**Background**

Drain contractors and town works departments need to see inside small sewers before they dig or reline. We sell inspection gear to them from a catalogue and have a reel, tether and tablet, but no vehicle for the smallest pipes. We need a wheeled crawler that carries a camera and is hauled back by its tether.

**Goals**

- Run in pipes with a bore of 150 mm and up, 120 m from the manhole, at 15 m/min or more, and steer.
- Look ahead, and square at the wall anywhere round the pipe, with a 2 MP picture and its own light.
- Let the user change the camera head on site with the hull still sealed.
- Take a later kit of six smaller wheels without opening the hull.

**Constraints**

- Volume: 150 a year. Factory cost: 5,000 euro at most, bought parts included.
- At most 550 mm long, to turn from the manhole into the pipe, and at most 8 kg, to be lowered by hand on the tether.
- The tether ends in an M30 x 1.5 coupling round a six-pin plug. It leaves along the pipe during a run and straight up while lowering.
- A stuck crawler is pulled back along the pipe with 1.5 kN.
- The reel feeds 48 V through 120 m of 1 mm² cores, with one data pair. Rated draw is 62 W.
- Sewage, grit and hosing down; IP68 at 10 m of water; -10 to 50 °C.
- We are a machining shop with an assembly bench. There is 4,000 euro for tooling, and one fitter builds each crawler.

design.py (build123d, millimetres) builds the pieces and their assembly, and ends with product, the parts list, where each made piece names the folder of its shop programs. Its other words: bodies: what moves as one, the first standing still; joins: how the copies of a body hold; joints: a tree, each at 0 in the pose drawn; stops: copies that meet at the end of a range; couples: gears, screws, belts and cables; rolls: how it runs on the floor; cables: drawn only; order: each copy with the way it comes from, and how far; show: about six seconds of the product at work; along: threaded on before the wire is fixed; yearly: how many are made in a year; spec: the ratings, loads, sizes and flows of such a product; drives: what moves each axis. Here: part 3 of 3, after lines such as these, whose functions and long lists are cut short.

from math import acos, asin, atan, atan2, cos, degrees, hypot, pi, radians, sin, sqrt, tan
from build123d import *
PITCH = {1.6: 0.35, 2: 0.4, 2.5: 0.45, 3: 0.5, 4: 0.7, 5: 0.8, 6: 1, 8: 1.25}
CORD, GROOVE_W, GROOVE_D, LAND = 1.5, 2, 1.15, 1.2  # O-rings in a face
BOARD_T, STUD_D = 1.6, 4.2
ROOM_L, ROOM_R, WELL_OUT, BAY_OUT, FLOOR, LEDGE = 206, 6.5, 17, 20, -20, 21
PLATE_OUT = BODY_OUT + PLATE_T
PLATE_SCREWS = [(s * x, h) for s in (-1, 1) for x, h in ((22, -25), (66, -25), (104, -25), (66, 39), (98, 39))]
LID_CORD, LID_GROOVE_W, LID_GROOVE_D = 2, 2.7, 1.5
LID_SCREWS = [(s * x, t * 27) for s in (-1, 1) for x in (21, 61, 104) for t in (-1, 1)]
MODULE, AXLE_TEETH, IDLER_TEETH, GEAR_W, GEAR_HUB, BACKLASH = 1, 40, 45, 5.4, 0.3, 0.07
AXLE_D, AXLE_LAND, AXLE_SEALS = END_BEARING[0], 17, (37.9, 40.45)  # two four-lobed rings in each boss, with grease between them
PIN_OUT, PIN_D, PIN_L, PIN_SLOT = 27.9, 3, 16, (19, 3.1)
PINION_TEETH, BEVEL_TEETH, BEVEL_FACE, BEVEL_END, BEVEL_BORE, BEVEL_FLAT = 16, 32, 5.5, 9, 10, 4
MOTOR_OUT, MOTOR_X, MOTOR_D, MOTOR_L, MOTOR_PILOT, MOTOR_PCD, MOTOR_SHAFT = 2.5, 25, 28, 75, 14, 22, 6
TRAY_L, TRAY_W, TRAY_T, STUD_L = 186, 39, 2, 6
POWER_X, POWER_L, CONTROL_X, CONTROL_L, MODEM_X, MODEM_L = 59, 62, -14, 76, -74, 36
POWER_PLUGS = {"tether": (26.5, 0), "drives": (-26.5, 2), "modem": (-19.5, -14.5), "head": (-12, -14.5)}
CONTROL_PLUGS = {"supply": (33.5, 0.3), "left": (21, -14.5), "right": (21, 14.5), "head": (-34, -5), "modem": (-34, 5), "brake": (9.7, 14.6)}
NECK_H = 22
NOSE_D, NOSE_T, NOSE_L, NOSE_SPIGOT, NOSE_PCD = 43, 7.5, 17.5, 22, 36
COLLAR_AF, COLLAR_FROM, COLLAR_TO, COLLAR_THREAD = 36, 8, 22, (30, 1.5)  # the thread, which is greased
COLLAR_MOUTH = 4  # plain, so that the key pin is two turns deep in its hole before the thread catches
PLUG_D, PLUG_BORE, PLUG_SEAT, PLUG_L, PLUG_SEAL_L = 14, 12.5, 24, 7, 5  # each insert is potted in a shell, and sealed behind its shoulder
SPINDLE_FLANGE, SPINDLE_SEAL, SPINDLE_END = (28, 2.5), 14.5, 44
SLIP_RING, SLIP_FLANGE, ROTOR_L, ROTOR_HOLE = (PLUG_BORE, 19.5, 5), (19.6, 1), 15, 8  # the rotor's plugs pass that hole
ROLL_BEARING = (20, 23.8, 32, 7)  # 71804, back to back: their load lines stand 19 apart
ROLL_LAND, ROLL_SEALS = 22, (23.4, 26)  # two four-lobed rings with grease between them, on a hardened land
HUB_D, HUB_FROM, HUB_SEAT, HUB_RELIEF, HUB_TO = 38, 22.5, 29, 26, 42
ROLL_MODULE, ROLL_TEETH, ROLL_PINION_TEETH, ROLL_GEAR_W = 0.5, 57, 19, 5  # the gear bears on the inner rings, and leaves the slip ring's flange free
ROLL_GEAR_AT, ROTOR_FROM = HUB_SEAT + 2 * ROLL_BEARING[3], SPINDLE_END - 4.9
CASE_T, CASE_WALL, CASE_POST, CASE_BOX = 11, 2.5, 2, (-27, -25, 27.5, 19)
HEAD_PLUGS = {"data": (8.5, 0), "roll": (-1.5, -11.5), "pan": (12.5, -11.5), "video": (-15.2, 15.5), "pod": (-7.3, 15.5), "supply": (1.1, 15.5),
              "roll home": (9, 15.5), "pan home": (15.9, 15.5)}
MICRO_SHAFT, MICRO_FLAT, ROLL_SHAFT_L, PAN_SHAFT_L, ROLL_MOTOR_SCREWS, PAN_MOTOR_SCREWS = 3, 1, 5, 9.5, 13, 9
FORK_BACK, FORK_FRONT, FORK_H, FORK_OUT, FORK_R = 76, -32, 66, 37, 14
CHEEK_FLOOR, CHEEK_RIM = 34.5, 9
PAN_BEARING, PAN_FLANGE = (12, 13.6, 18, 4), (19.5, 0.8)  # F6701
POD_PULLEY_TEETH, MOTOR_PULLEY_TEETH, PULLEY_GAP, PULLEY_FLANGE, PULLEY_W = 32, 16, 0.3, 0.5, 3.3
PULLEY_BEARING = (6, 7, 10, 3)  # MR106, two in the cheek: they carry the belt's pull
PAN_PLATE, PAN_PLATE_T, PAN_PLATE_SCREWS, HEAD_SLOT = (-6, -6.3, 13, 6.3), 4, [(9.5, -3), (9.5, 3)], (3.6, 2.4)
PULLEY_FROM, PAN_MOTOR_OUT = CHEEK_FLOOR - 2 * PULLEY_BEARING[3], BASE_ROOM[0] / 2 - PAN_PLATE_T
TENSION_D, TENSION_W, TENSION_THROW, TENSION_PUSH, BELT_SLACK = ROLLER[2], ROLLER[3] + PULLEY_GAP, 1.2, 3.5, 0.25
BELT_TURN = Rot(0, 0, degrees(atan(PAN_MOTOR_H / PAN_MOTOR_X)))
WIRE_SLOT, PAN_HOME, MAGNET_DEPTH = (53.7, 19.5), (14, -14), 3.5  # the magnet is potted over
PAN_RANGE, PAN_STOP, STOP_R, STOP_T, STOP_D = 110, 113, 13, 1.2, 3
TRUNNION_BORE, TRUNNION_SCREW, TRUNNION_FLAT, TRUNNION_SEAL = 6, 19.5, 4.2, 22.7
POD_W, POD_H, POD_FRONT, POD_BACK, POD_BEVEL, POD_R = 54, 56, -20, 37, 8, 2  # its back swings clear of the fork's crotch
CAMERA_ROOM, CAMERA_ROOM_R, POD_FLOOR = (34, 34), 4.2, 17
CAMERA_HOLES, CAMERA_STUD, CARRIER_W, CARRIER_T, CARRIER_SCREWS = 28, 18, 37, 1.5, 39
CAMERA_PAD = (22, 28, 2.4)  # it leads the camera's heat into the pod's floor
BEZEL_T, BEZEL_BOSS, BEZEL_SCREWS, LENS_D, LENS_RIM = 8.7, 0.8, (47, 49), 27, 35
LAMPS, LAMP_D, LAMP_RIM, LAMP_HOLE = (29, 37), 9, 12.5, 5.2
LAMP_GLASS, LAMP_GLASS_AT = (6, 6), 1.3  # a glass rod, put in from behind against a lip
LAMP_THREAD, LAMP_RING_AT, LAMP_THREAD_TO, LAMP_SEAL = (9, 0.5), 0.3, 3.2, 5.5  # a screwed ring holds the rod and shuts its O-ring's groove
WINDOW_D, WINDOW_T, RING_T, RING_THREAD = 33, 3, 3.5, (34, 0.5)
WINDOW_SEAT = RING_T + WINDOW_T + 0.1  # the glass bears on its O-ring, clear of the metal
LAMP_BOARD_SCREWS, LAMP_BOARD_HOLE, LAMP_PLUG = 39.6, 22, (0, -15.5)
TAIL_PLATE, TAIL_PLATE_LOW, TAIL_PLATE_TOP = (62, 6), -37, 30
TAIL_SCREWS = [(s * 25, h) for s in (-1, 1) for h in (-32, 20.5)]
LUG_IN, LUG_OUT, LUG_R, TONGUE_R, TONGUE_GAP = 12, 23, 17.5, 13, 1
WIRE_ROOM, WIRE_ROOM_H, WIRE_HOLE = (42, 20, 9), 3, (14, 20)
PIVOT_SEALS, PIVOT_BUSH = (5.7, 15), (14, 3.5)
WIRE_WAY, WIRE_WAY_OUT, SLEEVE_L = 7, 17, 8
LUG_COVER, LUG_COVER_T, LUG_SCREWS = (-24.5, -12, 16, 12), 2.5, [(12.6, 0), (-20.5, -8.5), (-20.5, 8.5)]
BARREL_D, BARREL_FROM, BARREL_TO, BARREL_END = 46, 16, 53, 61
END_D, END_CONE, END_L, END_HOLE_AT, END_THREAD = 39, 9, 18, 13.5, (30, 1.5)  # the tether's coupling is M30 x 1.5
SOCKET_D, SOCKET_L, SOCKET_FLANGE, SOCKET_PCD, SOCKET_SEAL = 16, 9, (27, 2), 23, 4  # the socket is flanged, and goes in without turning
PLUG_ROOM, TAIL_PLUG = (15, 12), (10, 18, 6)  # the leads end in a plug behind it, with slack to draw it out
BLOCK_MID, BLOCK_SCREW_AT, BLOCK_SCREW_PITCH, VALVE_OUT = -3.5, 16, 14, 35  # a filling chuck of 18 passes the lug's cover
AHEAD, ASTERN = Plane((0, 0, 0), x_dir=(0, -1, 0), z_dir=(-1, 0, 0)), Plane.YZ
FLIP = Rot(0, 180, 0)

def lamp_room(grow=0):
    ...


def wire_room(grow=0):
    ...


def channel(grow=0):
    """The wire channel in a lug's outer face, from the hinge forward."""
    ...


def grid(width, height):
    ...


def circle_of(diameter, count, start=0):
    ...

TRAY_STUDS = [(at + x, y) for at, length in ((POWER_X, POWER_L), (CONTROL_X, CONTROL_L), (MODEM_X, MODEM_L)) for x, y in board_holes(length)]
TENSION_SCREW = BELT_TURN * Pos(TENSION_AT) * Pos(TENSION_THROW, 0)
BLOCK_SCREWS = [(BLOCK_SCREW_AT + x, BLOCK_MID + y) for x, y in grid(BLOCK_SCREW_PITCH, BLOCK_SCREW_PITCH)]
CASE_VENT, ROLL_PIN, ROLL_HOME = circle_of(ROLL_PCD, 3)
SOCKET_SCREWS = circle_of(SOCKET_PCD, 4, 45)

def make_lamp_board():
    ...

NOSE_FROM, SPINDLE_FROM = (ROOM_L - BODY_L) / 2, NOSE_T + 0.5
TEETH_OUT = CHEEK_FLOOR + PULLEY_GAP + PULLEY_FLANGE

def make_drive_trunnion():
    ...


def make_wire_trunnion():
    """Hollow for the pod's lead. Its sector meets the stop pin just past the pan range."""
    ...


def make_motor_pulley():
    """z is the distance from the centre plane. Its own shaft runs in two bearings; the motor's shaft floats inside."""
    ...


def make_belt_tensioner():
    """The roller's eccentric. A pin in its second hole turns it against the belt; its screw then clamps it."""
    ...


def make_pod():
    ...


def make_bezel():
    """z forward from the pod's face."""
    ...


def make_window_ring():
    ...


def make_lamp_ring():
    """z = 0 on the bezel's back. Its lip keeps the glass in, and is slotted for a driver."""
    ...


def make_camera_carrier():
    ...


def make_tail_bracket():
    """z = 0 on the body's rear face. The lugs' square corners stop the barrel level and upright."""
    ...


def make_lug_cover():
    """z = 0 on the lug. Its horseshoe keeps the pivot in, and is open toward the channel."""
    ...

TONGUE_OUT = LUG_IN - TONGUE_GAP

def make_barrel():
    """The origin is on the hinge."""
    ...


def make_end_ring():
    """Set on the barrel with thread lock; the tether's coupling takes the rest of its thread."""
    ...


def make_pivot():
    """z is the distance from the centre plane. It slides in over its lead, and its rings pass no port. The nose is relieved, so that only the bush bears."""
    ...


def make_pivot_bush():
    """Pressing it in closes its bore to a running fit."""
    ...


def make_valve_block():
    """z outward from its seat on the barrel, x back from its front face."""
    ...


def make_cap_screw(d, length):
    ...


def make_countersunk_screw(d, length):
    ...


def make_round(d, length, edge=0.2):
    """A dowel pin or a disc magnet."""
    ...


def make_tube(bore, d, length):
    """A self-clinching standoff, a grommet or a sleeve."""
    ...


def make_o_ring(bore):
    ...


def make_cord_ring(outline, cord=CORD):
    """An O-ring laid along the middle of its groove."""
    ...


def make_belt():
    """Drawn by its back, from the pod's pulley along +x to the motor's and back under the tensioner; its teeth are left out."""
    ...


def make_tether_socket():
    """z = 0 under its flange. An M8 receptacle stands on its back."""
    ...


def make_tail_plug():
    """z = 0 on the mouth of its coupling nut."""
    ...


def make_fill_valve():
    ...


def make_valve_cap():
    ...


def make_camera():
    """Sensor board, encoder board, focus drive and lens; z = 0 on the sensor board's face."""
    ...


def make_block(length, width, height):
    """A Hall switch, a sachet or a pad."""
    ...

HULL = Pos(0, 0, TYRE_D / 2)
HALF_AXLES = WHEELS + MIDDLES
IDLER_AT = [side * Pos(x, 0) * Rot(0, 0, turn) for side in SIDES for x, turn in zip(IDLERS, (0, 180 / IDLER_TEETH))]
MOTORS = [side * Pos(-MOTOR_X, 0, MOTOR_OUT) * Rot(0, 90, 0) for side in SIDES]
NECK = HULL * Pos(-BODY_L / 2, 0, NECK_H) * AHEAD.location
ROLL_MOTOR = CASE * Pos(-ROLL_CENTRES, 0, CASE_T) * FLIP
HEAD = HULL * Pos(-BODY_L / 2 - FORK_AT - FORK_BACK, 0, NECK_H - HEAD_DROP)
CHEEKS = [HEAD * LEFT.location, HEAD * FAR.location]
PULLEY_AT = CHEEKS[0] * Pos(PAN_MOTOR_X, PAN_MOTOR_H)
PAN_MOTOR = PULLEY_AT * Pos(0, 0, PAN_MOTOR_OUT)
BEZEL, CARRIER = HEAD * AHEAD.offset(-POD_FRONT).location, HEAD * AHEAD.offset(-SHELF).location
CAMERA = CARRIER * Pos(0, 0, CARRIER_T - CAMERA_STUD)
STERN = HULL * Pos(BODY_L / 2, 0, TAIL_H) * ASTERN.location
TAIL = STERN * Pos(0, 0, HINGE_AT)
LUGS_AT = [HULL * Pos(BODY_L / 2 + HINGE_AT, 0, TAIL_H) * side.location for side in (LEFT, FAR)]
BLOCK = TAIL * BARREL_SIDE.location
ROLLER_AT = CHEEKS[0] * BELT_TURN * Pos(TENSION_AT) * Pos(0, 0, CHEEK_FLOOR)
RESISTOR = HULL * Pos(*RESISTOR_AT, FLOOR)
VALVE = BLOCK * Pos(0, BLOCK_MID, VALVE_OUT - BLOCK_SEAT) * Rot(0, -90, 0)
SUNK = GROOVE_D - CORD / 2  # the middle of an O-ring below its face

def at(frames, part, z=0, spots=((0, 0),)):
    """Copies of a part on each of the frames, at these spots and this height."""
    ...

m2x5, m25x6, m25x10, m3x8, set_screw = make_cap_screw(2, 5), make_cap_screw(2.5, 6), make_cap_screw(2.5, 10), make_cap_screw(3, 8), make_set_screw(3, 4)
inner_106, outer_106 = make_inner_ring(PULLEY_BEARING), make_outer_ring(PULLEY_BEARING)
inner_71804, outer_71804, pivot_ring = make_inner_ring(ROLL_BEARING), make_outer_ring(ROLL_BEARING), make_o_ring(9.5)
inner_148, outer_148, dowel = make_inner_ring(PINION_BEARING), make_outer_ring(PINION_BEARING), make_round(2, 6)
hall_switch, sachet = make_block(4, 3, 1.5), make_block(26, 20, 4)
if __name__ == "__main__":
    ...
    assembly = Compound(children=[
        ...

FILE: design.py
        *at(PAN_MOTOR, m2x5, PAN_PLATE_T + 2, PAN_PLATE_SCREWS),  # Pan plate screw
        *[PULLEY_AT * Pos(0, 0, PULLEY_FROM + k * PULLEY_BEARING[3]) * outer_106 for k in (0, 1)],  # Pulley bearing outer ring
        *[PULLEY_AT * Pos(0, 0, PULLEY_FROM + k * PULLEY_BEARING[3]) * inner_106 for k in (0, 1)],  # Pulley bearing inner ring
        PULLEY_AT * make_motor_pulley(),  # Motor pulley-1
        *at(CHEEKS[0] * BELT_TURN, make_belt(), TEETH_OUT + 0.1),  # Pan belt
        ROLLER_AT * make_belt_tensioner(),  # Belt tensioner-1
        *at(ROLLER_AT, outer_148, PULLEY_GAP),  # Roller bearing outer ring
        *at(ROLLER_AT, inner_148, PULLEY_GAP),  # Roller bearing inner ring
        *at(CHEEKS[0] * TENSION_SCREW, m2x5, CHEEK_FLOOR + 2),  # Tensioner screw
        CHEEKS[0] * make_drive_trunnion(),  # Drive trunnion-1
        CHEEKS[1] * make_wire_trunnion(),  # Wire trunnion-1
        *at(CHEEKS, make_o_ring(7.5), TRUNNION_SEAL),  # Trunnion O-ring
        *at(HEAD * AHEAD.location, set_screw, TRUNNION_FLAT + 4, circle_of(2 * TRUNNION_SCREW, 2)),  # Trunnion set screw
        HEAD * make_pod(),  # Pod-1
        *at(CHEEKS[1], make_round(5, 3), POD_W / 2 - MAGNET_DEPTH, [PAN_HOME]),  # Pan magnet
        *at(CHEEKS[1], sachet, CHEEK_FLOOR, [(48, 10)]),  # Desiccant

        *at(HEAD * AHEAD.location, make_block(*CAMERA_PAD), -POD_FLOOR),  # Camera pad
        CARRIER * make_camera_carrier(),  # Camera carrier-1
        *at(CARRIER * Pos(0, 0, CARRIER_T) * FLIP, make_tube(2.5, STUD_D, CAMERA_STUD), 0, grid(CAMERA_HOLES, CAMERA_HOLES)),  # Camera standoff
        *at(CARRIER, m25x6, CARRIER_T, circle_of(CARRIER_SCREWS, 2, 90)),  # Carrier screw
        CAMERA * make_camera(),  # Camera-1
        *at(CAMERA * FLIP, m25x6, BOARD_T, grid(CAMERA_HOLES, CAMERA_HOLES)),  # Camera screw
        BEZEL * make_bezel(),  # Bezel-1
        *at(BEZEL, make_cord_ring(lamp_room(1 + GROOVE_W / 2)), -SUNK),  # Bezel O-ring
        *at(BEZEL, m25x10, 6, grid(*BEZEL_SCREWS)),  # Bezel screw
        *at(BEZEL, make_round(WINDOW_D, WINDOW_T), RING_T),  # Lens window
        *at(BEZEL, make_o_ring(RING_THREAD[0] - RING_THREAD[1] - 2 * GROOVE_W), WINDOW_SEAT + SUNK),  # Window O-ring
        BEZEL * make_window_ring(),  # Window ring-1
        *at(BEZEL, make_round(*LAMP_GLASS), LAMP_GLASS_AT, grid(*LAMPS)),  # Lamp window
        *at(BEZEL, make_o_ring(LAMP_GLASS[0]), LAMP_SEAL, grid(*LAMPS)),  # Lamp O-ring
        *at(BEZEL, make_lamp_ring(), 0, grid(*LAMPS)),  # Lamp ring
        *at(BEZEL, make_lamp_board(), -BOARD_T),  # Lamp board
        *at(BEZEL * FLIP, m2x5, BOARD_T, circle_of(LAMP_BOARD_SCREWS, 2)),  # Lamp board screw
        STERN * make_tail_bracket(),  # Tail bracket-1
        *at(STERN, make_cord_ring(wire_room(LAND + GROOVE_W / 2)), SUNK),  # Tail O-ring
        *at(STERN, make_cap_screw(4, 12), TAIL_PLATE[1], TAIL_SCREWS),  # Tail screw
        *at(LUGS_AT, make_pivot()),  # Pivot
        *[lug * Pos(0, 0, z) * pivot_ring for z in PIVOT_SEALS for lug in LUGS_AT],  # Pivot O-ring
        *at(LUGS_AT, make_lug_cover(), LUG_OUT),  # Lug cover
        *at(LUGS_AT, make_cord_ring(channel(1 + GROOVE_W / 2)), LUG_OUT - SUNK),  # Lug O-ring
        *at(LUGS_AT, make_countersunk_screw(2.5, 8), LUG_OUT + LUG_COVER_T, LUG_SCREWS),  # Lug screw
        *at(STERN, make_tube(WIRE_WAY - 0.9, WIRE_WAY + 0.1, SLEEVE_L), WIRE_ROOM[2], circle_of(2 * WIRE_WAY_OUT, 2)),  # Wire sleeve
        *at(LUGS_AT, make_pivot_bush(), TONGUE_OUT),  # Pivot bush
        TAIL * make_barrel(),  # Barrel-1
        *at(TAIL, make_end_ring(), BARREL_TO),  # End ring
        *at(TAIL, make_tether_socket(), BARREL_END),  # Tether socket
        *at(TAIL, make_o_ring(13.5), BARREL_END - SOCKET_SEAL),  # Socket O-ring
        *at(TAIL, make_countersunk_screw(2, 6), BARREL_END + SOCKET_FLANGE[1], SOCKET_SCREWS),  # Socket screw
        *at(TAIL, make_tail_plug(), BARREL_END - SOCKET_L),  # Tail plug
        BLOCK * make_valve_block(),  # Valve block-1
        *at(BLOCK, make_o_ring(6), SUNK, [(BLOCK_SCREW_AT, BLOCK_MID)]),  # Block O-ring
        *at(BLOCK, make_cap_screw(3, 25), 20, BLOCK_SCREWS),  # Block screw
        VALVE * make_fill_valve(),  # Fill valve-1
        *at(VALVE, make_valve_cap(), 5),  # Valve cap
    ])


# ======== The product


def named(piece, *numbers):
    return [f"{piece}-{n}" for n in numbers]


def every(piece, count, first=1):
    return named(piece, *range(first, first + count))


def spot(frame, x=0, y=0, z=0):
    return (frame * Pos(x, y, z)).position


def made(folder, material, finish, **more):
    return {"folder": folder, "material": material, "finish": finish, **more}


def bought(name, material, grams=None, finish=None, **more):
    return {"bought": name, "material": material, "finish": finish or material, **({"grams": grams} if grams else {}), **more}


def screw(name):
    return {"bought": f"{name} with thread lock", "material": "stainless steel 316", "finish": "stainless steel"}


def rubber(name):
    return bought(name, "rubber NBR", finish="black rubber")


def thread(male, d, pitch, start, end, where=(0, 0)):
    return {"male": male, "d": d, "pitch": pitch, "from": [*where, start], "to": [*where, end]}


def hinge(name, on, moves, frame, axis, **more):
    return {"name": name, "type": "hinge", "on": on, "moves": moves, "at": spot(frame), "axis": axis, **more}


def put(copies, way=None, travel=None, path=None):
    step = {"put": [copies] if isinstance(copies, str) else copies}
    return step | ({"path": path} if path else {"from": way, "travel": travel} if way else {})


def group(name, *steps):
    return {"group": name, "steps": list(steps)}


def lead(d, colour, *corners):
    """A cable through corners (body, point), each rounded to a little over three diameters."""
    points = [point for _, point in corners]
    ways = [(b - a).normalized() for a, b in zip(points, points[1:])]
    through = [[corners[0][0], points[0], ways[0]]]
    for (body, point), before, after in zip(corners[1:], ways, ways[1:]):
        run = 3.02 * d * tan(radians(before.get_angle(after)) / 2)
        through += [[body, point - before * run, before], [body, point + after * run, after]]
    return {"d": d, "finish": f"{colour} plastic", "through": [*through, [corners[-1][0], points[-1], ways[-1]]]}


def hull(x, y, height):
    return "hull", spot(HULL, x, y, height)


def neck(x, y, z):
    return "head", spot(NECK, x, y, z)


def over_board(x, y, height):
    return neck(x, y, HEAD_DECK + height)


def cheek(x, y, z, body="head"):
    return body, spot(HEAD, x, y, z)


DECK, HEAD_DECK, CHEEK_LANE = LEDGE + STUD_L + BOARD_T, HUB_TO + CASE_T + CASE_POST + BOARD_T, FORK_OUT + 0.5
POWER = {name: (POWER_X + x, y) for name, (x, y) in POWER_PLUGS.items()}
CONTROL = {name: (CONTROL_X + x, y) for name, (x, y) in CONTROL_PLUGS.items()}
MODEM = {"tether": (MODEM_X + 13, 6), "supply": (MODEM_X + 13, -6), "serial": (MODEM_X + 4, 14), "video": (MODEM_X - 13, 3)}


def rise(plug, height):
    return hull(*plug, DECK), hull(*plug, height)


def drop(plug, height):
    return rise(plug, height)[::-1]


def tether(side):
    """From the socket's plug through one pivot, under its lug's cover and through the rear wall, and up behind the tray."""
    lane, way = side * (LUG_OUT - 2), side * WIRE_WAY_OUT
    return (("tail", spot(TAIL, 1.2 * side, 0, BARREL_END - SOCKET_L - TAIL_PLUG[1])), ("tail", spot(TAIL, 1.2 * side)), ("hull", spot(TAIL, lane)), ("hull", spot(STERN, lane, 0, 25.5)),
            ("hull", spot(STERN, way, 0, 17.5)), ("hull", spot(STERN, way, 0, 6)), ("hull", spot(STERN, 3 * side, 6, 2.5)), hull(99, 3 * side, WIRE_HOLE[1]), hull(99, 3 * side, 43))


def to_nose(y, height):
    return hull(-98, y, height), hull(-98, y, NECK_H), ("hull", spot(NECK, -y, 0, NOSE_FROM))


def motor_lead(side, plug):
    x, y = side * (MOTOR_X + MOTOR_L - 3), side * (MOTOR_OUT + 9)
    return lead(2.4, "black", hull(x, y, 8), hull(x, y, 44), *drop(CONTROL[plug], 44))


def head_plug(name, height):
    return over_board(*HEAD_PLUGS[name], height), over_board(*HEAD_PLUGS[name], 0)


def rotor_lead(y, plug, colour):
    return lead(1.4, colour, neck(0, y, ROTOR_FROM + ROTOR_L), over_board(0, y, 6.9), *head_plug(plug, 6.9))


def pod_lead(plug, lift, colour):
    """From the head board through the far cheek and its trunnion to the camera."""
    corners = (cheek(51.2, 20, WIRE_SLOT[1]), cheek(51.2, CHEEK_LANE, WIRE_SLOT[1]), cheek(36 - lift, CHEEK_LANE, WIRE_SLOT[1]),
               cheek(20 - lift, CHEEK_LANE, 0), cheek(0, CHEEK_LANE, 0), cheek(0, 11.5, 0, "pod"), ("pod", spot(CAMERA, -11.5)))
    return lead(1.4, colour, *head_plug(plug, 6.2)[::-1], *[(body, point + (0, 0, lift)) for body, point in corners])


def lamp_core(shift, colour):
    """From the camera through the carrier's hole, then flat along the lamp board into its side-entry plug."""
    (x, y), height = LAMP_PLUG, -BOARD_T - 1.5
    corners = (spot(CAMERA, -11.3, shift - 3.6), spot(BEZEL, -11.3, shift - 3.6, height), spot(BEZEL, shift - 9, y + shift, height), spot(BEZEL, x, y + shift, height))
    return lead(1.1, colour, *[("pod", corner) for corner in corners])


AHEAD_X, ASTERN_X, NEAR_Y, FAR_Y, UP, DOWN = [-1, 0, 0], [1, 0, 0], [0, -1, 0], [0, 1, 0], [0, 0, 1], [0, 0, -1]
ALUMINIUM, STAINLESS, SHEET = "aluminium 6061-T6", "stainless steel 316", "aluminium 5052-H32"
HARD_STAINLESS = "stainless steel 420"
SILVER, STEEL, BLACK = "aluminium", "stainless steel", "black anodised aluminium"
DRIVE_MOTOR = "brushed DC planetary gear motor 28 mm, 24 V 20 W, 6000 rpm, 50:1, with Hall encoder and suppression capacitors"
ROLL_GEARMOTOR = "right-angle micro gear motor 12 V 1.5 W, 24 rpm, 0.2 N m, with Hall encoder, suppression capacitor and a slip clutch of 0.35 N m"
PAN_GEARMOTOR = "micro gear motor 12 mm, 12 V 1.5 W, 1000:1, 30 rpm, 0.18 N m, with Hall encoder, suppression capacitor and a slip clutch of 0.28 N m"
CAPSULE, THIN_BEARING = "flanged capsule slip ring 12.4 mm, 12 ways, 2 A, Ethernet rated", "flanged thin-section ball bearing F6701, 12 x 18 x 4"
FLANGED_BEARING = "flanged thin-section ball bearing F6802, 15 x 24 x 5"
SMALL_BEARING, PAIRED_BEARING = "miniature ball bearing MR148ZZ, 8 x 14 x 4", "angular contact ball bearing 71804, 20 x 32 x 7, 25 degrees, one of a pair matched back to back"
TINY_BEARING = "miniature ball bearing MR106ZZ, 6 x 10 x 3"
AXLE_NAMES = ("left front", "left rear", "right rear", "right front", "left middle", "right middle")
AXLE_COPIES = every("Wheel axle", 4) + every("Middle axle", 2)
SIDE_NAMES, SIDE_AXLES, SIDE_IDLERS, OUTWARD = ("left", "right"), ((1, 2, 5), (3, 4, 6)), ((1, 2), (3, 4)), (NEAR_Y, FAR_Y)


def axle_body(n):
    copies = [AXLE_COPIES[n - 1], f"Axle gear-{n}", f"Cross pin-{n}", f"Axle circlip-{n}", f"Axle bearing inner ring-{n}"]
    if n > 4:
        return copies + [f"Bevel wheel-{n - 4}", f"Bevel bearing inner ring-{n - 4}"]
    return copies + [f"End bearing inner ring-{n}", f"Wheel core-{n}", f"Tyre-{n}", f"Face disc-{n}", f"Wheel bolt-{n}", *every("Disc screw", 6, 6 * n - 5)]


def train(k):
    """One side's gears, from the front wheel through the middle axle to the motor and the rear wheel."""
    side, (front, rear), middle = SIDE_NAMES[k], ((1, 2), (4, 3))[k], 5 + k
    down, up = -AXLE_TEETH / IDLER_TEETH, -IDLER_TEETH / AXLE_TEETH
    stages = (("front idler", "front axle", down, f"Idler gear-{front}", f"Axle gear-{front}"), ("middle axle", "front idler", up, f"Axle gear-{middle}", f"Idler gear-{front}"),
              ("motor", "middle axle", BEVEL_TEETH / PINION_TEETH, f"Bevel pinion-{k + 1}", f"Bevel wheel-{k + 1}"),
              ("rear idler", "middle axle", down, f"Idler gear-{rear}", f"Axle gear-{middle}"), ("rear axle", "rear idler", up, f"Axle gear-{rear}", f"Idler gear-{rear}"))
    return [{"follows": f"{side} {follower}", "drive": f"{side} {driver}", "ratio": ratio, "between": pair} for follower, driver, ratio, *pair in stages]


def bearings(piece, *numbers):
    return [copy for n in numbers for copy in (f"{piece} outer ring-{n}", f"{piece} inner ring-{n}")]


def fit_motor(k):
    n, side, shaft, back = k + 1, SIDE_NAMES[k], (ASTERN_X, AHEAD_X)[k], (AHEAD_X, ASTERN_X)[k]
    return [group(f"{side} motor", put(f"Motor bracket-{n}"), put(every("Bracket pin", 2, 2 * n - 1), OUTWARD[k], 10), put(bearings("Pinion bearing", n), shaft, 10),
                  put([f"Drive motor-{n}", f"Drive motor shaft-{n}"], back, 25), put(every("Motor screw", 4, 4 * n - 3), shaft, 25), put(f"Bevel pinion-{n}", shaft, 20)),
            put(f"@{side} motor", path=[[0, -OUTWARD[k][1] * MOTOR_OUT, 0], [0, 0, 80]]), put(every("Bracket screw", 2, 2 * n - 1), OUTWARD[k], 25)]


def fit_side(k):
    n, side, out, inward, axles, idlers = k + 1, SIDE_NAMES[k], OUTWARD[k], OUTWARD[1 - k], SIDE_AXLES[k], SIDE_IDLERS[k]
    steps = [put(f"Side plate-{n}"), put(named("Idler pin", *idlers), inward, 15), put(named("Axle seal", *axles), inward, 12), put(named("Axle seal", *(a + 6 for a in axles)), out, 10),
             *[put(bearings("Axle bearing", a), inward, 12) for a in axles], put([AXLE_COPIES[a - 1] for a in axles], out, 45)]
    steps += [put(f"Cross pin-{a}", HALF_AXLES[a - 1].x_axis.direction, 16) for a in axles]
    steps += [put(named("Axle gear", *axles), inward, 30), put(named("Axle circlip", *axles), inward, 25)]
    for i in idlers:
        steps += [group(f"idler {i}", put(f"Idler gear-{i}"), put(f"Idler bush-{i}", inward, 10)), put(f"@idler {i}", inward, 25)]
    return [group(f"{side} side", *steps, put(f"Plate O-ring-{n}", inward, 30)), put(f"@{side} side", out, 30),
            put(every("Plate screw", len(PLATE_SCREWS), k * len(PLATE_SCREWS) + 1), out, 15)]


def fit_wheel(n):
    out = OUTWARD[n > 2]
    return [group(f"wheel {n}", put(f"Wheel core-{n}"), put(f"Tyre-{n}", out, 25), put(f"Face disc-{n}", out, 10), put(every("Disc screw", 6, 6 * n - 5), out, 15)),
            put(f"@wheel {n}", out, 20), put(f"Wheel bolt-{n}", out, 25)]


def fit_pivot(k):
    """The tail plug's lead is fed in through the open barrel and drawn out through the open lug; the pivot is slid over it, and the lead is laid forward
    under the cover. Its crimped contacts are clicked into their housing inside the hull."""
    n, out = k + 1, OUTWARD[k]
    return [group(f"pivot {n}", put(f"Pivot-{n}"), *[put(f"Pivot O-ring-{n + 2 * j}", OUTWARD[1 - k], 25) for j in (1, 0)]),
            put(f"@pivot {n}", out, 30), put(f"Lug O-ring-{n}", out, 8), put(f"Lug cover-{n}", out, 10), put(every("Lug screw", 3, 3 * n - 2), out, 15)]


def fit_trunnion(k):
    """With the pod between the cheeks: the gland with its seals, the bearing, and then the trunnion through both."""
    n, piece, out, inward = k + 1, ("Drive trunnion-1", "Wire trunnion-1")[k], OUTWARD[k], OUTWARD[1 - k]
    return [group(f"gland {n}", put(f"Pan gland-{n}"), put(f"Pan seal-{n}", inward, 6), put(f"Pan seal-{n + 2}", out, 6)), put(f"@gland {n}", out, 15), put(bearings("Pan bearing", n), out, 12),
            group(f"trunnion {n}", put(piece), put(f"Trunnion O-ring-{n}", inward, 12)), put(f"@trunnion {n}", out, 25)]


product = {
    "name": "Wheeled sewer pipe inspection crawler robot",
    "yearly": 150,
    "pieces": {
        "Body": made("body", ALUMINIUM, SILVER),
        "Side plate": made("side_plate", STAINLESS, STEEL),
        "Lid": made("lid", ALUMINIUM, SILVER),
        "Wheel axle": made("wheel_axle", HARD_STAINLESS, STEEL),
        "Middle axle": made("middle_axle", HARD_STAINLESS, STEEL),
        "Axle gear": made("axle_gear", "alloy steel 42CrMo4", "blackened steel"),
        "Idler gear": made("idler_gear", "alloy steel 42CrMo4", "blackened steel"),
        "Idler bush": made("idler_bush", "phosphor bronze", "bronze"),
        "Motor bracket": made("motor_bracket", ALUMINIUM, SILVER),
        "Wheel core": made("wheel_core", ALUMINIUM, SILVER),
        "Face disc": made("face_disc", ALUMINIUM, SILVER),
        "Tyre": made("tyre", "rubber NBR", "black rubber"),
        "Tray": made("tray", SHEET, SILVER),
        "Power board": made("power_board", "FR4", "green plastic"),
        "Controller board": made("controller_board", "FR4", "green plastic"),
        "Head board": made("head_board", "FR4", "green plastic"),
        "Lamp board": made("lamp_board", "FR4", "black plastic"),
        "Nose": made("nose", STAINLESS, STEEL, threads=[thread(True, *COLLAR_THREAD, NOSE_T + 2.5, NOSE_L)]),
        "Collar": made("collar", STAINLESS, "#77787a stainless steel", threads=[thread(False, *COLLAR_THREAD, COLLAR_FROM + COLLAR_MOUTH, NOSE_L)]),
        "Spindle": made("spindle", HARD_STAINLESS, STEEL),
        "Roll gear": made("roll_gear", "stainless steel 303", STEEL),
        "Roll pinion": made("roll_pinion", "phosphor bronze", "bronze"),
        "Back cover": made("back_cover", ALUMINIUM, SILVER),
        "Gear case": made("gear_case", ALUMINIUM, SILVER),
        "Fork": made("fork", ALUMINIUM, SILVER),
        "Cheek cover": made("cheek_cover", ALUMINIUM, SILVER),
        "Pan gland": made("pan_gland", ALUMINIUM, SILVER),
        "Drive trunnion": made("drive_trunnion", HARD_STAINLESS, STEEL),
        "Wire trunnion": made("wire_trunnion", HARD_STAINLESS, STEEL),
        "Motor pulley": made("motor_pulley", "stainless steel 303", STEEL),
        "Pan motor plate": made("pan_motor_plate", ALUMINIUM, SILVER),
        "Belt tensioner": made("belt_tensioner", "stainless steel 303", STEEL),
        "Pod": made("pod", ALUMINIUM, BLACK),
        "Bezel": made("bezel", ALUMINIUM, BLACK,
                      threads=[thread(False, *RING_THREAD, 0, RING_T + 1.5), *[thread(False, *LAMP_THREAD, 0, LAMP_THREAD_TO + 1.6 * LAMP_THREAD[1], where) for where in grid(*LAMPS)]]),
        "Window ring": made("window_ring", ALUMINIUM, BLACK, threads=[thread(True, *RING_THREAD, 0, RING_T)]),
        "Lamp ring": made("lamp_ring", ALUMINIUM, BLACK, threads=[thread(True, *LAMP_THREAD, LAMP_RING_AT, LAMP_THREAD_TO)]),
        "Camera carrier": made("camera_carrier", SHEET, SILVER),
        "Tail bracket": made("tail_bracket", ALUMINIUM, SILVER),
        "Lug cover": made("lug_cover", ALUMINIUM, SILVER),
        "Barrel": made("barrel", ALUMINIUM, SILVER, threads=[thread(True, *END_THREAD, BARREL_TO + 2.5, BARREL_END)]),
        "End ring": made("end_ring", STAINLESS, STEEL, threads=[thread(False, *END_THREAD, 0, END_L)]),
        "Pivot": made("pivot", STAINLESS, STEEL),
        "Pivot bush": made("pivot_bush", "acetal (POM)", "white plastic"),
        "Valve block": made("valve_block", ALUMINIUM, SILVER),
        "Drive motor": bought(DRIVE_MOTOR, "steel", 230, threads=[thread(False, 3, PITCH[3], 0, -6.5, where) for where in circle_of(MOTOR_PCD, 4, 45)]),
        "Drive motor shaft": bought(DRIVE_MOTOR, "steel", 4),
        "Bevel pinion": bought("straight bevel pinion, module 1, 16 teeth, hardened, hub 8, D bore 6", "steel"),
        "Bevel wheel": bought("straight bevel gear, module 1, 32 teeth, hardened, hub 15, D bore 10", "steel"),
        "Roll motor": bought(ROLL_GEARMOTOR, "steel", 19, threads=[thread(False, 2, PITCH[2], 0, -3.5, where) for where in circle_of(ROLL_MOTOR_SCREWS, 2, 90)]),
        "Roll motor shaft": bought(ROLL_GEARMOTOR, "steel"),
        "Pan motor": bought(PAN_GEARMOTOR, "steel", 13, threads=[thread(False, 1.6, PITCH[1.6], 0, -3.5, where) for where in circle_of(PAN_MOTOR_SCREWS, 2, 90)]),
        "Pan motor shaft": bought(PAN_GEARMOTOR, "steel", 1),
        "Pan belt": bought("toothed belt 3GT, 3 mm pitch, 186 x 3", "rubber CR", finish="black rubber"),
        # Each bearing is drawn as two rings, its balls and shields left out
        **{f"{place} bearing {ring} ring": {"bought": f"BEARING {size}"} for place, size in (("Axle", 6902), ("End", 6901)) for ring in ("inner", "outer")},
        **{f"{place} bearing {ring} ring": bought(name, "steel") for ring in ("inner", "outer") for place, name in
           (("Bevel", FLANGED_BEARING), ("Roll", PAIRED_BEARING), ("Pan", THIN_BEARING), ("Pinion", SMALL_BEARING), ("Roller", SMALL_BEARING), ("Pulley", TINY_BEARING))},
        **{f"{place} seal": rubber(f"X-ring, four-lobed rotary seal, bore {bore}, cord {CORD}, NBR 80") for place, bore in (("Axle", AXLE_LAND), ("Roll", ROLL_LAND), ("Pan", PAN_BEARING[0]))},
        **{f"{place} O-ring": rubber(f"O-ring, bore {bore}, cord {cord}, laid along its groove") for place, bore, cord in
           (("Plate", 155, CORD), ("Lid", 155, LID_CORD), ("Back", 70, CORD), ("Cheek", 88, CORD), ("Bezel", 55, CORD), ("Tail", 40, CORD), ("Lug", 23, CORD))},
        **{f"{place} O-ring": rubber(f"ORING {bore}x{CORD}") for place, bore in
           (("Nose", 22), ("Plug", 10), ("Spindle", 21.5), ("Trunnion", 7.5), ("Window", 29.5), ("Lamp", LAMP_GLASS[0]), ("Pivot", 9.5), ("Socket", 13.5), ("Block", 6))},
        **{f"{place} screw": screw("ISO4762 M3x8") for place in ("Plate", "Lid", "Motor", "Bracket", "Disc", "Tray", "Back")},
        **{f"{place} screw": screw("ISO4762 M2.5x6") for place in ("Board", "Nose", "Cheek", "Carrier", "Camera")},
        **{f"{place} screw": screw("ISO4762 M2.5x10") for place in ("Case", "Bezel")},
        **{f"{place} screw": screw("ISO4762 M2x5") for place in ("Roll motor", "Pan plate", "Head board", "Lamp board", "Tensioner")},
        **{f"{place} set screw": screw("ISO4026 M3x4") for place in ("Plug", "Trunnion")},
        "Pan motor screw": screw("ISO4762 M1.6x4"),
        "Tail screw": screw("ISO4762 M4x12"),
        "Block screw": screw("ISO4762 M3x25"),
        "Lug screw": screw("ISO10642 M2.5x8"),
        "Roll gear screw": screw("ISO4762 M2x8"),
        "Resistor screw": screw("ISO4762 M3x5"),
        "Socket screw": bought("countersunk screw ISO 14581 M2x6, A4, with thread lock", STAINLESS, finish=STEEL, threads=[thread(True, 2, PITCH[2], -1, -6)]),
        "Wheel bolt": bought("hexagon flange bolt DIN 6921 M6x16, A4, with locking patch", STAINLESS, finish=STEEL, threads=[thread(True, 6, PITCH[6], 0, -16)]),
        "Idler pin": bought("hardened dowel pin ISO 8734 8 x 18", "steel"),
        "Pinion pin": bought("hardened needle roller DIN 5402 3.5 x 9.8", "steel"),
        "Cross pin": {"bought": "ISO2338 3x16"},
        "Key pin": {"bought": "ISO2338 2x14"},
        "Stop pin": {"bought": "ISO2338 3x6"},
        "Roll gear pin": {"bought": "ISO2338 2x6"},
        "Bracket pin": {"bought": "ISO2338 2x6"},
        "Case pin": {"bought": "ISO2338 2x6"},
        "Axle circlip": bought("circlip DIN 471 12 x 1", "spring steel", finish="blackened steel", flexible=True),
        "Tray standoff": {"bought": "STANDOFF M2.5x6"},
        "Camera standoff": {"bought": "STANDOFF M2.5x18"},
        "Roll magnet": {"bought": "MAGNET 3x4"},
        "Pan magnet": {"bought": "MAGNET 5x3"},
        "Home switch": bought("Hall home switch 3.3 V, 3 mT, on a lead", "ABS", finish="black plastic"),
        "Slip ring": bought(CAPSULE, "ABS", 6, "black plastic"),
        "Slip ring rotor": bought(CAPSULE, "ABS", 2, "black plastic"),
        "Nose socket": bought("keyed 12-pole connector insert, sockets, 3 A, potted in a 14 mm shell, tight to 5 bar unmated", STAINLESS, 9, "black plastic"),
        "Head plug": bought("keyed 12-pole connector insert, shrouded pins, 3 A, potted in a 14 mm shell, tight to 5 bar unmated", STAINLESS, 6, STEEL),
        "Tether socket": bought("48 V DC power input and data socket, sealed keyed 6-pin flanged bulkhead connector with an M8 receptacle behind, 5 A", STAINLESS, 26, STEEL,
                                threads=[thread(True, 8, 1, -SOCKET_L, -SOCKET_L - TAIL_PLUG[2])]),
        "Tail plug": bought("keyed M8 cable plug with coupling nut, 4 poles, 4 A", "PBT-GF30", 4, "black plastic", threads=[thread(False, 8, 1, 0, -TAIL_PLUG[2])]),
        "Fill valve": bought("nitrogen fill valve M8 x 1 with bonded seal", STAINLESS, 10, STEEL, threads=[thread(True, 8, 1, 0, -6), thread(True, 8, 1, 5, 13)]),
        "Valve cap": bought("sealing valve cap M8 x 1", STAINLESS, 3, STEEL, threads=[thread(False, 8, 1, 0, 8)]),
        "Head valve": bought("miniature nitrogen fill valve M5 with bonded seal and sealing cap", STAINLESS, 3, STEEL, threads=[thread(True, 5, PITCH[5], 0, -5)]),
        "Relief valve": bought("pressure relief valve M5, 1.5 bar, with bonded seal", STAINLESS, 3, STEEL, threads=[thread(True, 5, PITCH[5], 0, -6)]),
        "Modem": bought("two-wire Ethernet modem module with serial port, 12 V 2 W", "FR4", 14, "blue plastic"),
        "Camera": bought("2 MP 1080p network camera module 32 x 32 with autofocus and remote focus from 10 mm to infinity, 12 V 2 W", "FR4", 30, "black plastic"),
        "Brake resistor": bought("thick-film power resistor TO-220, 27 ohm, 50 W, with insulated tab, on thermal paste, on a lead", "PBT-GF30", 2, "black plastic"),
        "Lens window": bought("sapphire window 33 x 3", "glass", finish="clear"),
        "Lamp window": bought("polished glass rod window 6 x 6", "glass", finish="clear"),
        "Wire sleeve": rubber("grommet sleeve for a hole of 7, 8 long"),
        "Rotor grommet": rubber("split grommet, bore 5, for a hole of 8"),
        "Grommet": rubber("oval grommet for a slot of 10 x 6"),
        "Desiccant": bought("self-adhesive silica gel sachet 2 g", "fabric", 2, "white fabric"),
        "Thermal pad": bought("self-adhesive acrylic thermal pad 30 x 26 x 4.5", "rubber", finish="#8f9bb0 plastic"),
        "Camera pad": bought("self-adhesive acrylic thermal pad 22 x 28 x 2.4", "rubber", finish="#8f9bb0 plastic"),
    },
    "bodies": {
        "hull": ["Body-1"],
        **{f"{name} axle": axle_body(n) for n, name in enumerate(AXLE_NAMES, 1)},
        **{f"{name} idler": [f"Idler gear-{n}", f"Idler bush-{n}"] for n, name in enumerate(AXLE_NAMES[:4], 1)},
        **{f"{name} motor": [f"Drive motor shaft-{n}", f"Bevel pinion-{n}", f"Pinion bearing inner ring-{n}"] for n, name in enumerate(SIDE_NAMES, 1)},
        "head": ["Fork-1", "Back cover-1", "Back O-ring-1", "Gear case-1", "Roll motor-1", "Head board-1", "Slip ring rotor-1", "Pan motor-1", "Pan belt-1", "Stop pin-1",
                 "Grommet-1", "Rotor grommet-1", "Desiccant-2", "Belt tensioner-1", "Tensioner screw-1", "Roller bearing inner ring-1",
                 "Head valve-1", "Case pin-1", "Pinion pin-1", "Pan motor plate-1",
                 *every("Pan seal", 4), *every("Back screw", 4), *every("Case screw", 3), *every("Head board screw", 3), *every("Cheek screw", 16),
                 *[copy for piece in ("Roll bearing outer ring", "Roll motor screw", "Home switch", "Cheek cover", "Cheek O-ring", "Pan gland", "Roll seal",
                                      "Pan bearing outer ring", "Pan motor screw", "Pan plate screw", "Pulley bearing outer ring") for copy in every(piece, 2)]],
        "roll pinion": ["Roll motor shaft-1", "Roll pinion-1"],
        "pan pulley": ["Pan motor shaft-1", "Motor pulley-1", *every("Pulley bearing inner ring", 2)],
        "belt roller": ["Roller bearing outer ring-1"],
        "pod": ["Pod-1", "Drive trunnion-1", "Wire trunnion-1", "Pan magnet-1", "Camera pad-1", "Camera carrier-1", "Camera-1", "Bezel-1", "Bezel O-ring-1", "Lens window-1",
                "Window O-ring-1", "Window ring-1", "Lamp board-1",
                *[copy for piece in ("Pan bearing inner ring", "Trunnion O-ring", "Trunnion set screw", "Carrier screw", "Lamp board screw") for copy in every(piece, 2)],
                *[copy for piece in ("Camera standoff", "Camera screw", "Bezel screw", "Lamp window", "Lamp O-ring", "Lamp ring") for copy in every(piece, 4)]],
        "tail": ["Barrel-1", "End ring-1", "Tether socket-1", "Socket O-ring-1", "Tail plug-1", "Valve block-1", "Block O-ring-1", "Fill valve-1", "Valve cap-1",
                 *every("Pivot bush", 2), *every("Block screw", 4), *every("Socket screw", 4)],
    },
    # Glue is retaining compound on bearings and bevel pinions, their own backing on sachets and pads, and epoxy elsewhere.
    # Wherever stainless steel lies on anodised aluminium outside the O-rings, the faces are put together with insulating jointing compound; thread lock seals the screws.
    "joins": [
        *[join for n in range(1, 7) for join in (
            [f"Axle bearing outer ring-{n}", f"Side plate-{1 if n in SIDE_AXLES[0] else 2}", "press"],
            [f"Axle bearing inner ring-{n}", AXLE_COPIES[n - 1], "press"], [f"Cross pin-{n}", AXLE_COPIES[n - 1], "press"], [f"Axle circlip-{n}", AXLE_COPIES[n - 1], "snap"])],
        *[join for n in range(1, 5) for join in ([f"Idler pin-{n}", f"Side plate-{(n + 1) // 2}", "press"], [f"Idler bush-{n}", f"Idler gear-{n}", "press"],
                                                 [f"End bearing outer ring-{n}", "Body-1", "press"], [f"Bracket pin-{n}", f"Motor bracket-{(n + 1) // 2}", "press"],
                                                 [f"Camera standoff-{n}", "Camera carrier-1", "press"])],
        *[join for n in (1, 2) for join in ([f"Bevel bearing outer ring-{n}", "Body-1", "press"], [f"Bevel wheel-{n}", f"Bevel bearing inner ring-{n}", "glue"],
                                            [f"Bevel pinion-{n}", f"Drive motor shaft-{n}", "glue"], [f"Pinion bearing outer ring-{n}", f"Motor bracket-{n}", "press"],
                                            [f"Pinion bearing inner ring-{n}", f"Bevel pinion-{n}", "glue"], [f"Roll bearing outer ring-{n}", "Back cover-1", "press"],
                                            [f"Pan gland-{n}", "Fork-1", "press"], [f"Pan bearing outer ring-{n}", "Fork-1", "press"], [f"Pivot bush-{n}", "Barrel-1", "press"],
                                            [f"Pulley bearing outer ring-{n}", "Fork-1", "press"], [f"Pulley bearing inner ring-{n}", "Motor pulley-1", "glue"],
                                            [f"Wire sleeve-{n}", "Tail bracket-1", "press"])],
        *[[clinched, "Tray-1", "press"] for clinched in every("Tray standoff", len(TRAY_STUDS))],
        ["Desiccant-1", "Lid-1", "glue"], ["Desiccant-2", "Fork-1", "glue"], ["Key pin-1", "Nose-1", "press"],
        ["Rotor grommet-1", "Gear case-1", "press"], ["Rotor grommet-1", "Slip ring rotor-1", "press"], ["Roll magnet-1", "Roll gear-1", "glue"],
        ["Roll gear pin-1", "Spindle-1", "press"], ["Pinion pin-1", "Back cover-1", "press"], ["Case pin-1", "Back cover-1", "press"], ["Roller bearing inner ring-1", "Belt tensioner-1", "glue"],
        ["Home switch-1", "Gear case-1", "glue"], ["Home switch-2", "Fork-1", "glue"], ["Stop pin-1", "Fork-1", "press"],
        ["Grommet-1", "Fork-1", "press"], ["Pan magnet-1", "Pod-1", "glue"], ["Thermal pad-1", "Tray-1", "glue"], ["Camera pad-1", "Pod-1", "glue"],
    ],
    "joints": [
        *[hinge(f"{name} axle", "hull", f"{name} axle", frame * Pos(0, 0, PLATE_OUT), NEAR_Y) for name, frame in zip(AXLE_NAMES, HALF_AXLES)],
        *[hinge(f"{name} idler", "hull", f"{name} idler", frame * Pos(0, 0, PIN_OUT), NEAR_Y) for name, frame in zip(AXLE_NAMES, IDLER_AT)],
        *[hinge(f"{name} motor", "hull", f"{name} motor", frame, ASTERN_X) for name, frame in zip(SIDE_NAMES, MOTORS)],
        hinge("head roll", "hull", "head", NECK * Pos(0, 0, HUB_SEAT + ROLL_BEARING[3]), AHEAD_X),
        hinge("roll motor", "head", "roll pinion", ROLL_MOTOR, AHEAD_X),
        hinge("camera pan", "head", "pod", HEAD, FAR_Y, range=[-PAN_RANGE, PAN_RANGE]),
        hinge("pan motor", "head", "pan pulley", PAN_MOTOR, FAR_Y),
        hinge("belt roller", "head", "belt roller", ROLLER_AT * Pos(0, 0, TENSION_W / 2), FAR_Y),
        hinge("tail hinge", "hull", "tail", TAIL, NEAR_Y, range=[0, 90], holds_by="load"),  # the tether lifts it, and it falls back to its stop
    ],
    "stops": [{"joint": "tail hinge", "at": angle, "between": ["Barrel-1", "Tail bracket-1"]} for angle in (0, 90)],
    "couples": [
        *train(0), *train(1),
        {"follows": "roll motor", "drive": "head roll", "ratio": ROLL_TEETH / ROLL_PINION_TEETH, "between": ["Roll pinion-1", "Roll gear-1"]},
        {"follows": "pan motor", "drive": "camera pan", "between": ["Motor pulley-1", "Drive trunnion-1"], "belt": "Pan belt-1"},
        {"follows": "belt roller", "drive": "camera pan", "between": ["Roller bearing outer ring-1", "Drive trunnion-1"], "belt": "Pan belt-1", "crossed": True},
    ],
    "rolls": {"along": AHEAD_X, "wheels": [[f"{name} axle", f"Tyre-{n}"] for n, name in enumerate(AXLE_NAMES[:4], 1)]},
    "drives": [
        *[{"joint": f"{name} front axle", "by": [f"Drive motor-{n}", f"Drive motor shaft-{n}"], "rated": 2, "peak": 3, "speed": 360} for n, name in enumerate(SIDE_NAMES, 1)],
        {"joint": "head roll", "by": ["Roll motor-1", "Roll motor shaft-1"], "rated": 0.5, "peak": 1, "speed": 40},
        {"joint": "camera pan", "by": ["Pan motor-1", "Pan motor shaft-1"], "rated": 0.3, "peak": 0.5, "speed": 35},
    ],

    # Supply: the reel feeds 48 V down 120 m of 1 mm2 cores (4.3 ohm); its emergency stop cuts that feed, and with it every drive.
    #   48 V  tether socket, near pivot, power board (fuse, series diode, suppressor): 42 V and 1.5 A arrive at 62 W, 38 V and 2.4 A at the peak of 91 W; it works down to 28 V
    #   24 V  power board, 3 A: controller board, whose two bridges drive the wheel motors (1 A each, limited to 1.5 A)
    #         Hauled back by the tether, the motors feed this rail; from 27 V the board's chopper leads that into the brake resistor on the hull's floor (27 W, 90 K over the hull)
    #   12 V  power board, 1.5 A: modem (0.17 A); and over doubled contacts of nose socket and slip ring the head board, camera and lamp board (1.15 A at most)
    #   3.3 V made on the controller board and on the head board, for their chips, the encoders and the home switches
    # Wheel motors and encoders: one six-core lead each, from the controller board. Inclination, pressure and temperature: on that board.
    # Hull and tail share one nitrogen fill, through the hollow pivots. The head has its own fill, and its own pressure sensor on the head board.
    # Roll and pan motors and encoders: one six-core lead each, from the head board's twin bridge (limited to 0.33 A each). Home switches: its inputs, one plug each.
    # Camera and lamps: two four-core leads from the head board, supply and Ethernet, over which the camera's own focus drive is commanded.
    # On the head board only plugs of one pin-out are alike: home switches 3 ways, video 4, supply 5, data 6, motors 7; the pod's supply is of another series.
    # The lamp's two cores branch off at the camera's plug and are drawn from there
    # Data: tether socket, far pivot, modem; a serial lead to the controller; CAN and Ethernet through the slip ring. There are no holding brakes or fans.
    # A bundle of cores is drawn as one round lead, without its service loop
    "cables": [
        lead(1.8, "red", *tether(-1), *drop(POWER["tether"], 43)),
        lead(1.8, "blue", *tether(1), hull(70, 6, 43), hull(50, 6, 50), *drop(MODEM["tether"], 50)),
        lead(2, "red", *rise(POWER["drives"], 44), *drop(CONTROL["supply"], 44)),
        lead(1.5, "yellow", *rise(POWER["modem"], 48), *drop(MODEM["supply"], 48)),
        lead(1.5, "yellow", *rise(POWER["head"], 51), hull(-50, -3, 51), hull(-75, -3, 43), *to_nose(-3, 43)),
        motor_lead(-1, "left"),
        motor_lead(1, "right"),
        lead(1.5, "white", ("hull", spot(RESISTOR, -12.7, 0, 2.5)), hull(-97.5, 0, FLOOR + 2.5), hull(-97.5, 13, FLOOR + 2.5), hull(-97.5, 13, 44.5), *drop(CONTROL["brake"], 44.5)),
        lead(1.5, "green", *rise(CONTROL["head"], 40), hull(-75, 0, 40), *to_nose(0, 40)),
        lead(1.5, "grey", *rise(CONTROL["modem"], 42), *drop(MODEM["serial"], 42)),
        lead(1.5, "blue", *rise(MODEM["video"], 38), *to_nose(3, 38)),
        lead(4, "black", ("hull", spot(NECK, z=SPINDLE_FROM + PLUG_L + PLUG_SEAL_L)), ("hull", spot(NECK, z=SPINDLE_END + SLIP_FLANGE[1] - SLIP_RING[1]))),
        rotor_lead(-0.8, "data", "blue"),
        rotor_lead(0.8, "supply", "yellow"),
        lead(1.2, "black", over_board(-13.5, -27, 4.9), over_board(-9.8, -27, 4.9), over_board(-9.8, HEAD_PLUGS["roll"][1], 4.9), *head_plug("roll", 4.9)),
        lead(1.2, "black", over_board(-5, -16.5, 6.6), over_board(-5, HEAD_PLUGS["pan"][1], 6.6), *head_plug("pan", 6.6)),
        lead(0.8, "grey", over_board(ROLL_HOME[0] - 2, ROLL_HOME[1], -2.8), over_board(-10.5, ROLL_HOME[1], -2.8), over_board(-10.5, ROLL_HOME[1], 2.9), *head_plug("roll home", 2.9)),
        lead(0.8, "grey", cheek(PAN_HOME[0] + 2, 35.4, -PAN_HOME[1]), cheek(53.4, 35.4, 17.8), over_board(-10, 10.8, 4), *head_plug("pan home", 4)),
        pod_lead("pod", -0.75, "red"),
        pod_lead("video", 0.75, "blue"),
        lamp_core(-0.6, "red"),
        lamp_core(0.6, "black"),
    ],
    "order": [
        put("Body-1"),
        *[put(bearings("End bearing", n), OUTWARD[n in SIDE_AXLES[1]], 20) for n in range(1, 5)],
        *[put(bearings("Bevel bearing", k + 1), path=[[0, -6.5 * OUTWARD[k][1], 0], [0, 0, 80]]) for k in (0, 1)],
        put("Nose O-ring-1", AHEAD_X, 10),
        group("socket", put("Nose socket-1"), put("Plug O-ring-1", AHEAD_X, 12)),
        group("nose", put("Nose-1"), put("@socket", ASTERN_X, 25), put("Plug set screw-1", DOWN, 10), put("Key pin-1", AHEAD_X, 25)),
        put("@nose", AHEAD_X, 15), put(every("Nose screw", 4), AHEAD_X, 30),
        put("Brake resistor-1", UP, 80), put("Resistor screw-1", UP, 80),
        *[put(f"Bevel wheel-{k + 1}", path=[[0, -8 * OUTWARD[k][1], 0], [0, 0, 80]]) for k in (0, 1)],
        *fit_motor(0), *fit_motor(1), *fit_side(0), *fit_side(1),
        group("barrel", put("Barrel-1"), put("Pivot bush-1", NEAR_Y, 25), put("Pivot bush-2", FAR_Y, 25)),
        group("tether socket", put("Tether socket-1"), put("Socket O-ring-1", AHEAD_X, 15), put("Tail plug-1", AHEAD_X, 10)),
        group("tail", put("Tail bracket-1"), put("@barrel", ASTERN_X, 40), *fit_pivot(0), *fit_pivot(1), put(every("Wire sleeve", 2), AHEAD_X, 25),
              put("@tether socket", ASTERN_X, 35), put(every("Socket screw", 4), ASTERN_X, 15), put("End ring-1", ASTERN_X, 25),
              group("valve block", put("Valve block-1"), put("Fill valve-1", AHEAD_X, 12), put("Valve cap-1", AHEAD_X, 12), put("Block O-ring-1", FAR_Y, 8)),
              put("@valve block", NEAR_Y, 15), put(every("Block screw", 4), NEAR_Y, 35), put("Tail O-ring-1", AHEAD_X, 8)),
        put("@tail", ASTERN_X, 20), put(every("Tail screw", 4), ASTERN_X, 20),
        group("tray", put("Tray-1"), put(every("Tray standoff", len(TRAY_STUDS)), DOWN, 12)),
        put("@tray", UP, 40), put(every("Tray screw", 4), UP, 40), put("Thermal pad-1", UP, 40),
        put(["Power board-1", "Controller board-1", "Modem-1"], UP, 40), put(every("Board screw", len(TRAY_STUDS)), UP, 40),
        put("Lid O-ring-1", UP, 10),
        group("lid", put("Lid-1"), put("Desiccant-1", DOWN, 20), put("Relief valve-1", NEAR_Y, 12)),
        put("@lid", UP, 25), put(every("Lid screw", len(LID_SCREWS)), UP, 25),
        group("hub", put("Back cover-1"), put("Roll seal-1", ASTERN_X, 10), put("Roll seal-2", AHEAD_X, 20), put(bearings("Roll bearing", 1), AHEAD_X, 20),
              put(bearings("Roll bearing", 2), AHEAD_X, 15), put(["Pinion pin-1", "Case pin-1"], AHEAD_X, 12), put("Head valve-1", ASTERN_X, 20)),
        group("head plug", put("Head plug-1"), put("Plug O-ring-2", AHEAD_X, 8)),
        group("gear case", put("Gear case-1"), put(["Roll motor-1", "Roll motor shaft-1"], AHEAD_X, 15), put(every("Roll motor screw", 2), ASTERN_X, 20), put("Home switch-1", AHEAD_X, 15)),
        group("roll gear", put("Roll gear-1"), put("Roll magnet-1", AHEAD_X, 8)),
        group("roll drive", put("Spindle-1"), put("Spindle O-ring-1", ASTERN_X, 12), put("Roll gear pin-1", AHEAD_X, 10), put(["Slip ring-1", "Slip ring rotor-1"], AHEAD_X, 25),
              put("@head plug", ASTERN_X, 15), put("Plug set screw-2", DOWN, 10), put("Collar-1", AHEAD_X, 50), put("@hub", AHEAD_X, 35), put("@roll gear", AHEAD_X, 15),
              put(every("Roll gear screw", 3), AHEAD_X, 18), put("Roll pinion-1", AHEAD_X, 15), put("@gear case", AHEAD_X, 20), put(every("Case screw", 3), AHEAD_X, 30),
              put("Rotor grommet-1", AHEAD_X, 20), put("Head board-1", AHEAD_X, 20), put(every("Head board screw", 3), AHEAD_X, 20)),
        group("pod", put("Pod-1"), put("Pan magnet-1", FAR_Y, 8), put("Camera pad-1", AHEAD_X, 50)),
        group("pan motor", put("Pan motor plate-1"), put(["Pan motor-1", "Pan motor shaft-1"], FAR_Y, 15), put(every("Pan motor screw", 2), NEAR_Y, 10)),
        group("roller", put("Belt tensioner-1"), put(bearings("Roller bearing", 1), NEAR_Y, 8)),
        group("camera", put("Camera carrier-1"), put(every("Camera standoff", 4), AHEAD_X, 25), put("Camera-1", ASTERN_X, 35), put(every("Camera screw", 4), ASTERN_X, 15)),
        group("bezel", put("Bezel-1"), put(every("Lamp O-ring", 4), ASTERN_X, 10), put(every("Lamp window", 4), ASTERN_X, 10), put(every("Lamp ring", 4), ASTERN_X, 8),
              put("Window O-ring-1", ASTERN_X, 12), put("Lens window-1", ASTERN_X, 12), put("Window ring-1", ASTERN_X, 8),
              put("Lamp board-1", ASTERN_X, 8), put(every("Lamp board screw", 2), ASTERN_X, 12)),
        group("head", put("Fork-1"), put(bearings("Pulley bearing", 1), NEAR_Y, 12), put(bearings("Pulley bearing", 2), NEAR_Y, 10),
              put(["Stop pin-1", "Home switch-2", "Grommet-1", "Desiccant-2"], FAR_Y, 12),
              put("@pan motor", path=[[0, 10, 0], [35, 0, 0]]), put(every("Pan plate screw", 2), NEAR_Y, 15), put("Motor pulley-1", NEAR_Y, 12),
              put("@pod", AHEAD_X, 80), *fit_trunnion(0), *fit_trunnion(1), put(every("Trunnion set screw", 2), AHEAD_X, 35), put("Pan belt-1", NEAR_Y, 10),
              put("@roller", NEAR_Y, 10), put("Tensioner screw-1", NEAR_Y, 12),
              put("@camera", AHEAD_X, 55), put(every("Carrier screw", 2), AHEAD_X, 35), put("Bezel O-ring-1", AHEAD_X, 20), put("@bezel", AHEAD_X, 20),
              put(every("Bezel screw", 4), AHEAD_X, 20), put("Back O-ring-1", ASTERN_X, 10), put("@roll drive", ASTERN_X, 35), put(every("Back screw", 4), ASTERN_X, 15),
              *[step for k in (0, 1) for step in (put(f"Cheek O-ring-{k + 1}", OUTWARD[k], 8), put(f"Cheek cover-{k + 1}", OUTWARD[k], 10),
                                                  put(every("Cheek screw", 8, 8 * k + 1), OUTWARD[k], 12))]),
        put("@head", AHEAD_X, 25),
        *[step for n in range(1, 5) for step in fit_wheel(n)],
    ],
    "show": [
        {"move": {"roll": 250}, "seconds": 1.5},
        {"light": True, "move": {"camera pan": 90}, "seconds": 1},
        {"move": {"head roll": 360}, "seconds": 2.5},
        {"move": {"camera pan": -45, "tail hinge": 60}, "seconds": 1},
        {"move": {"camera pan": 0, "tail hinge": 0, "roll": 0}, "seconds": 1.5},
    ],
    "spec": {
        "grams": 6700,
        "volts": 48, "watts": 62, "ip": 68, "depth_m": 10, "celsius": [-10, 50], "use": "vehicle, outdoor, wet",
        "mates": [["End ring-1", "M30x1.5"]],
        "loads": [{"on": "End ring-1", "newtons": 1500, "way": ASTERN_X}, {"in": "Body-1", "bar": 1.5}],  # it is filled to 1 bar, and its relief valve opens at 1.5
    },
}
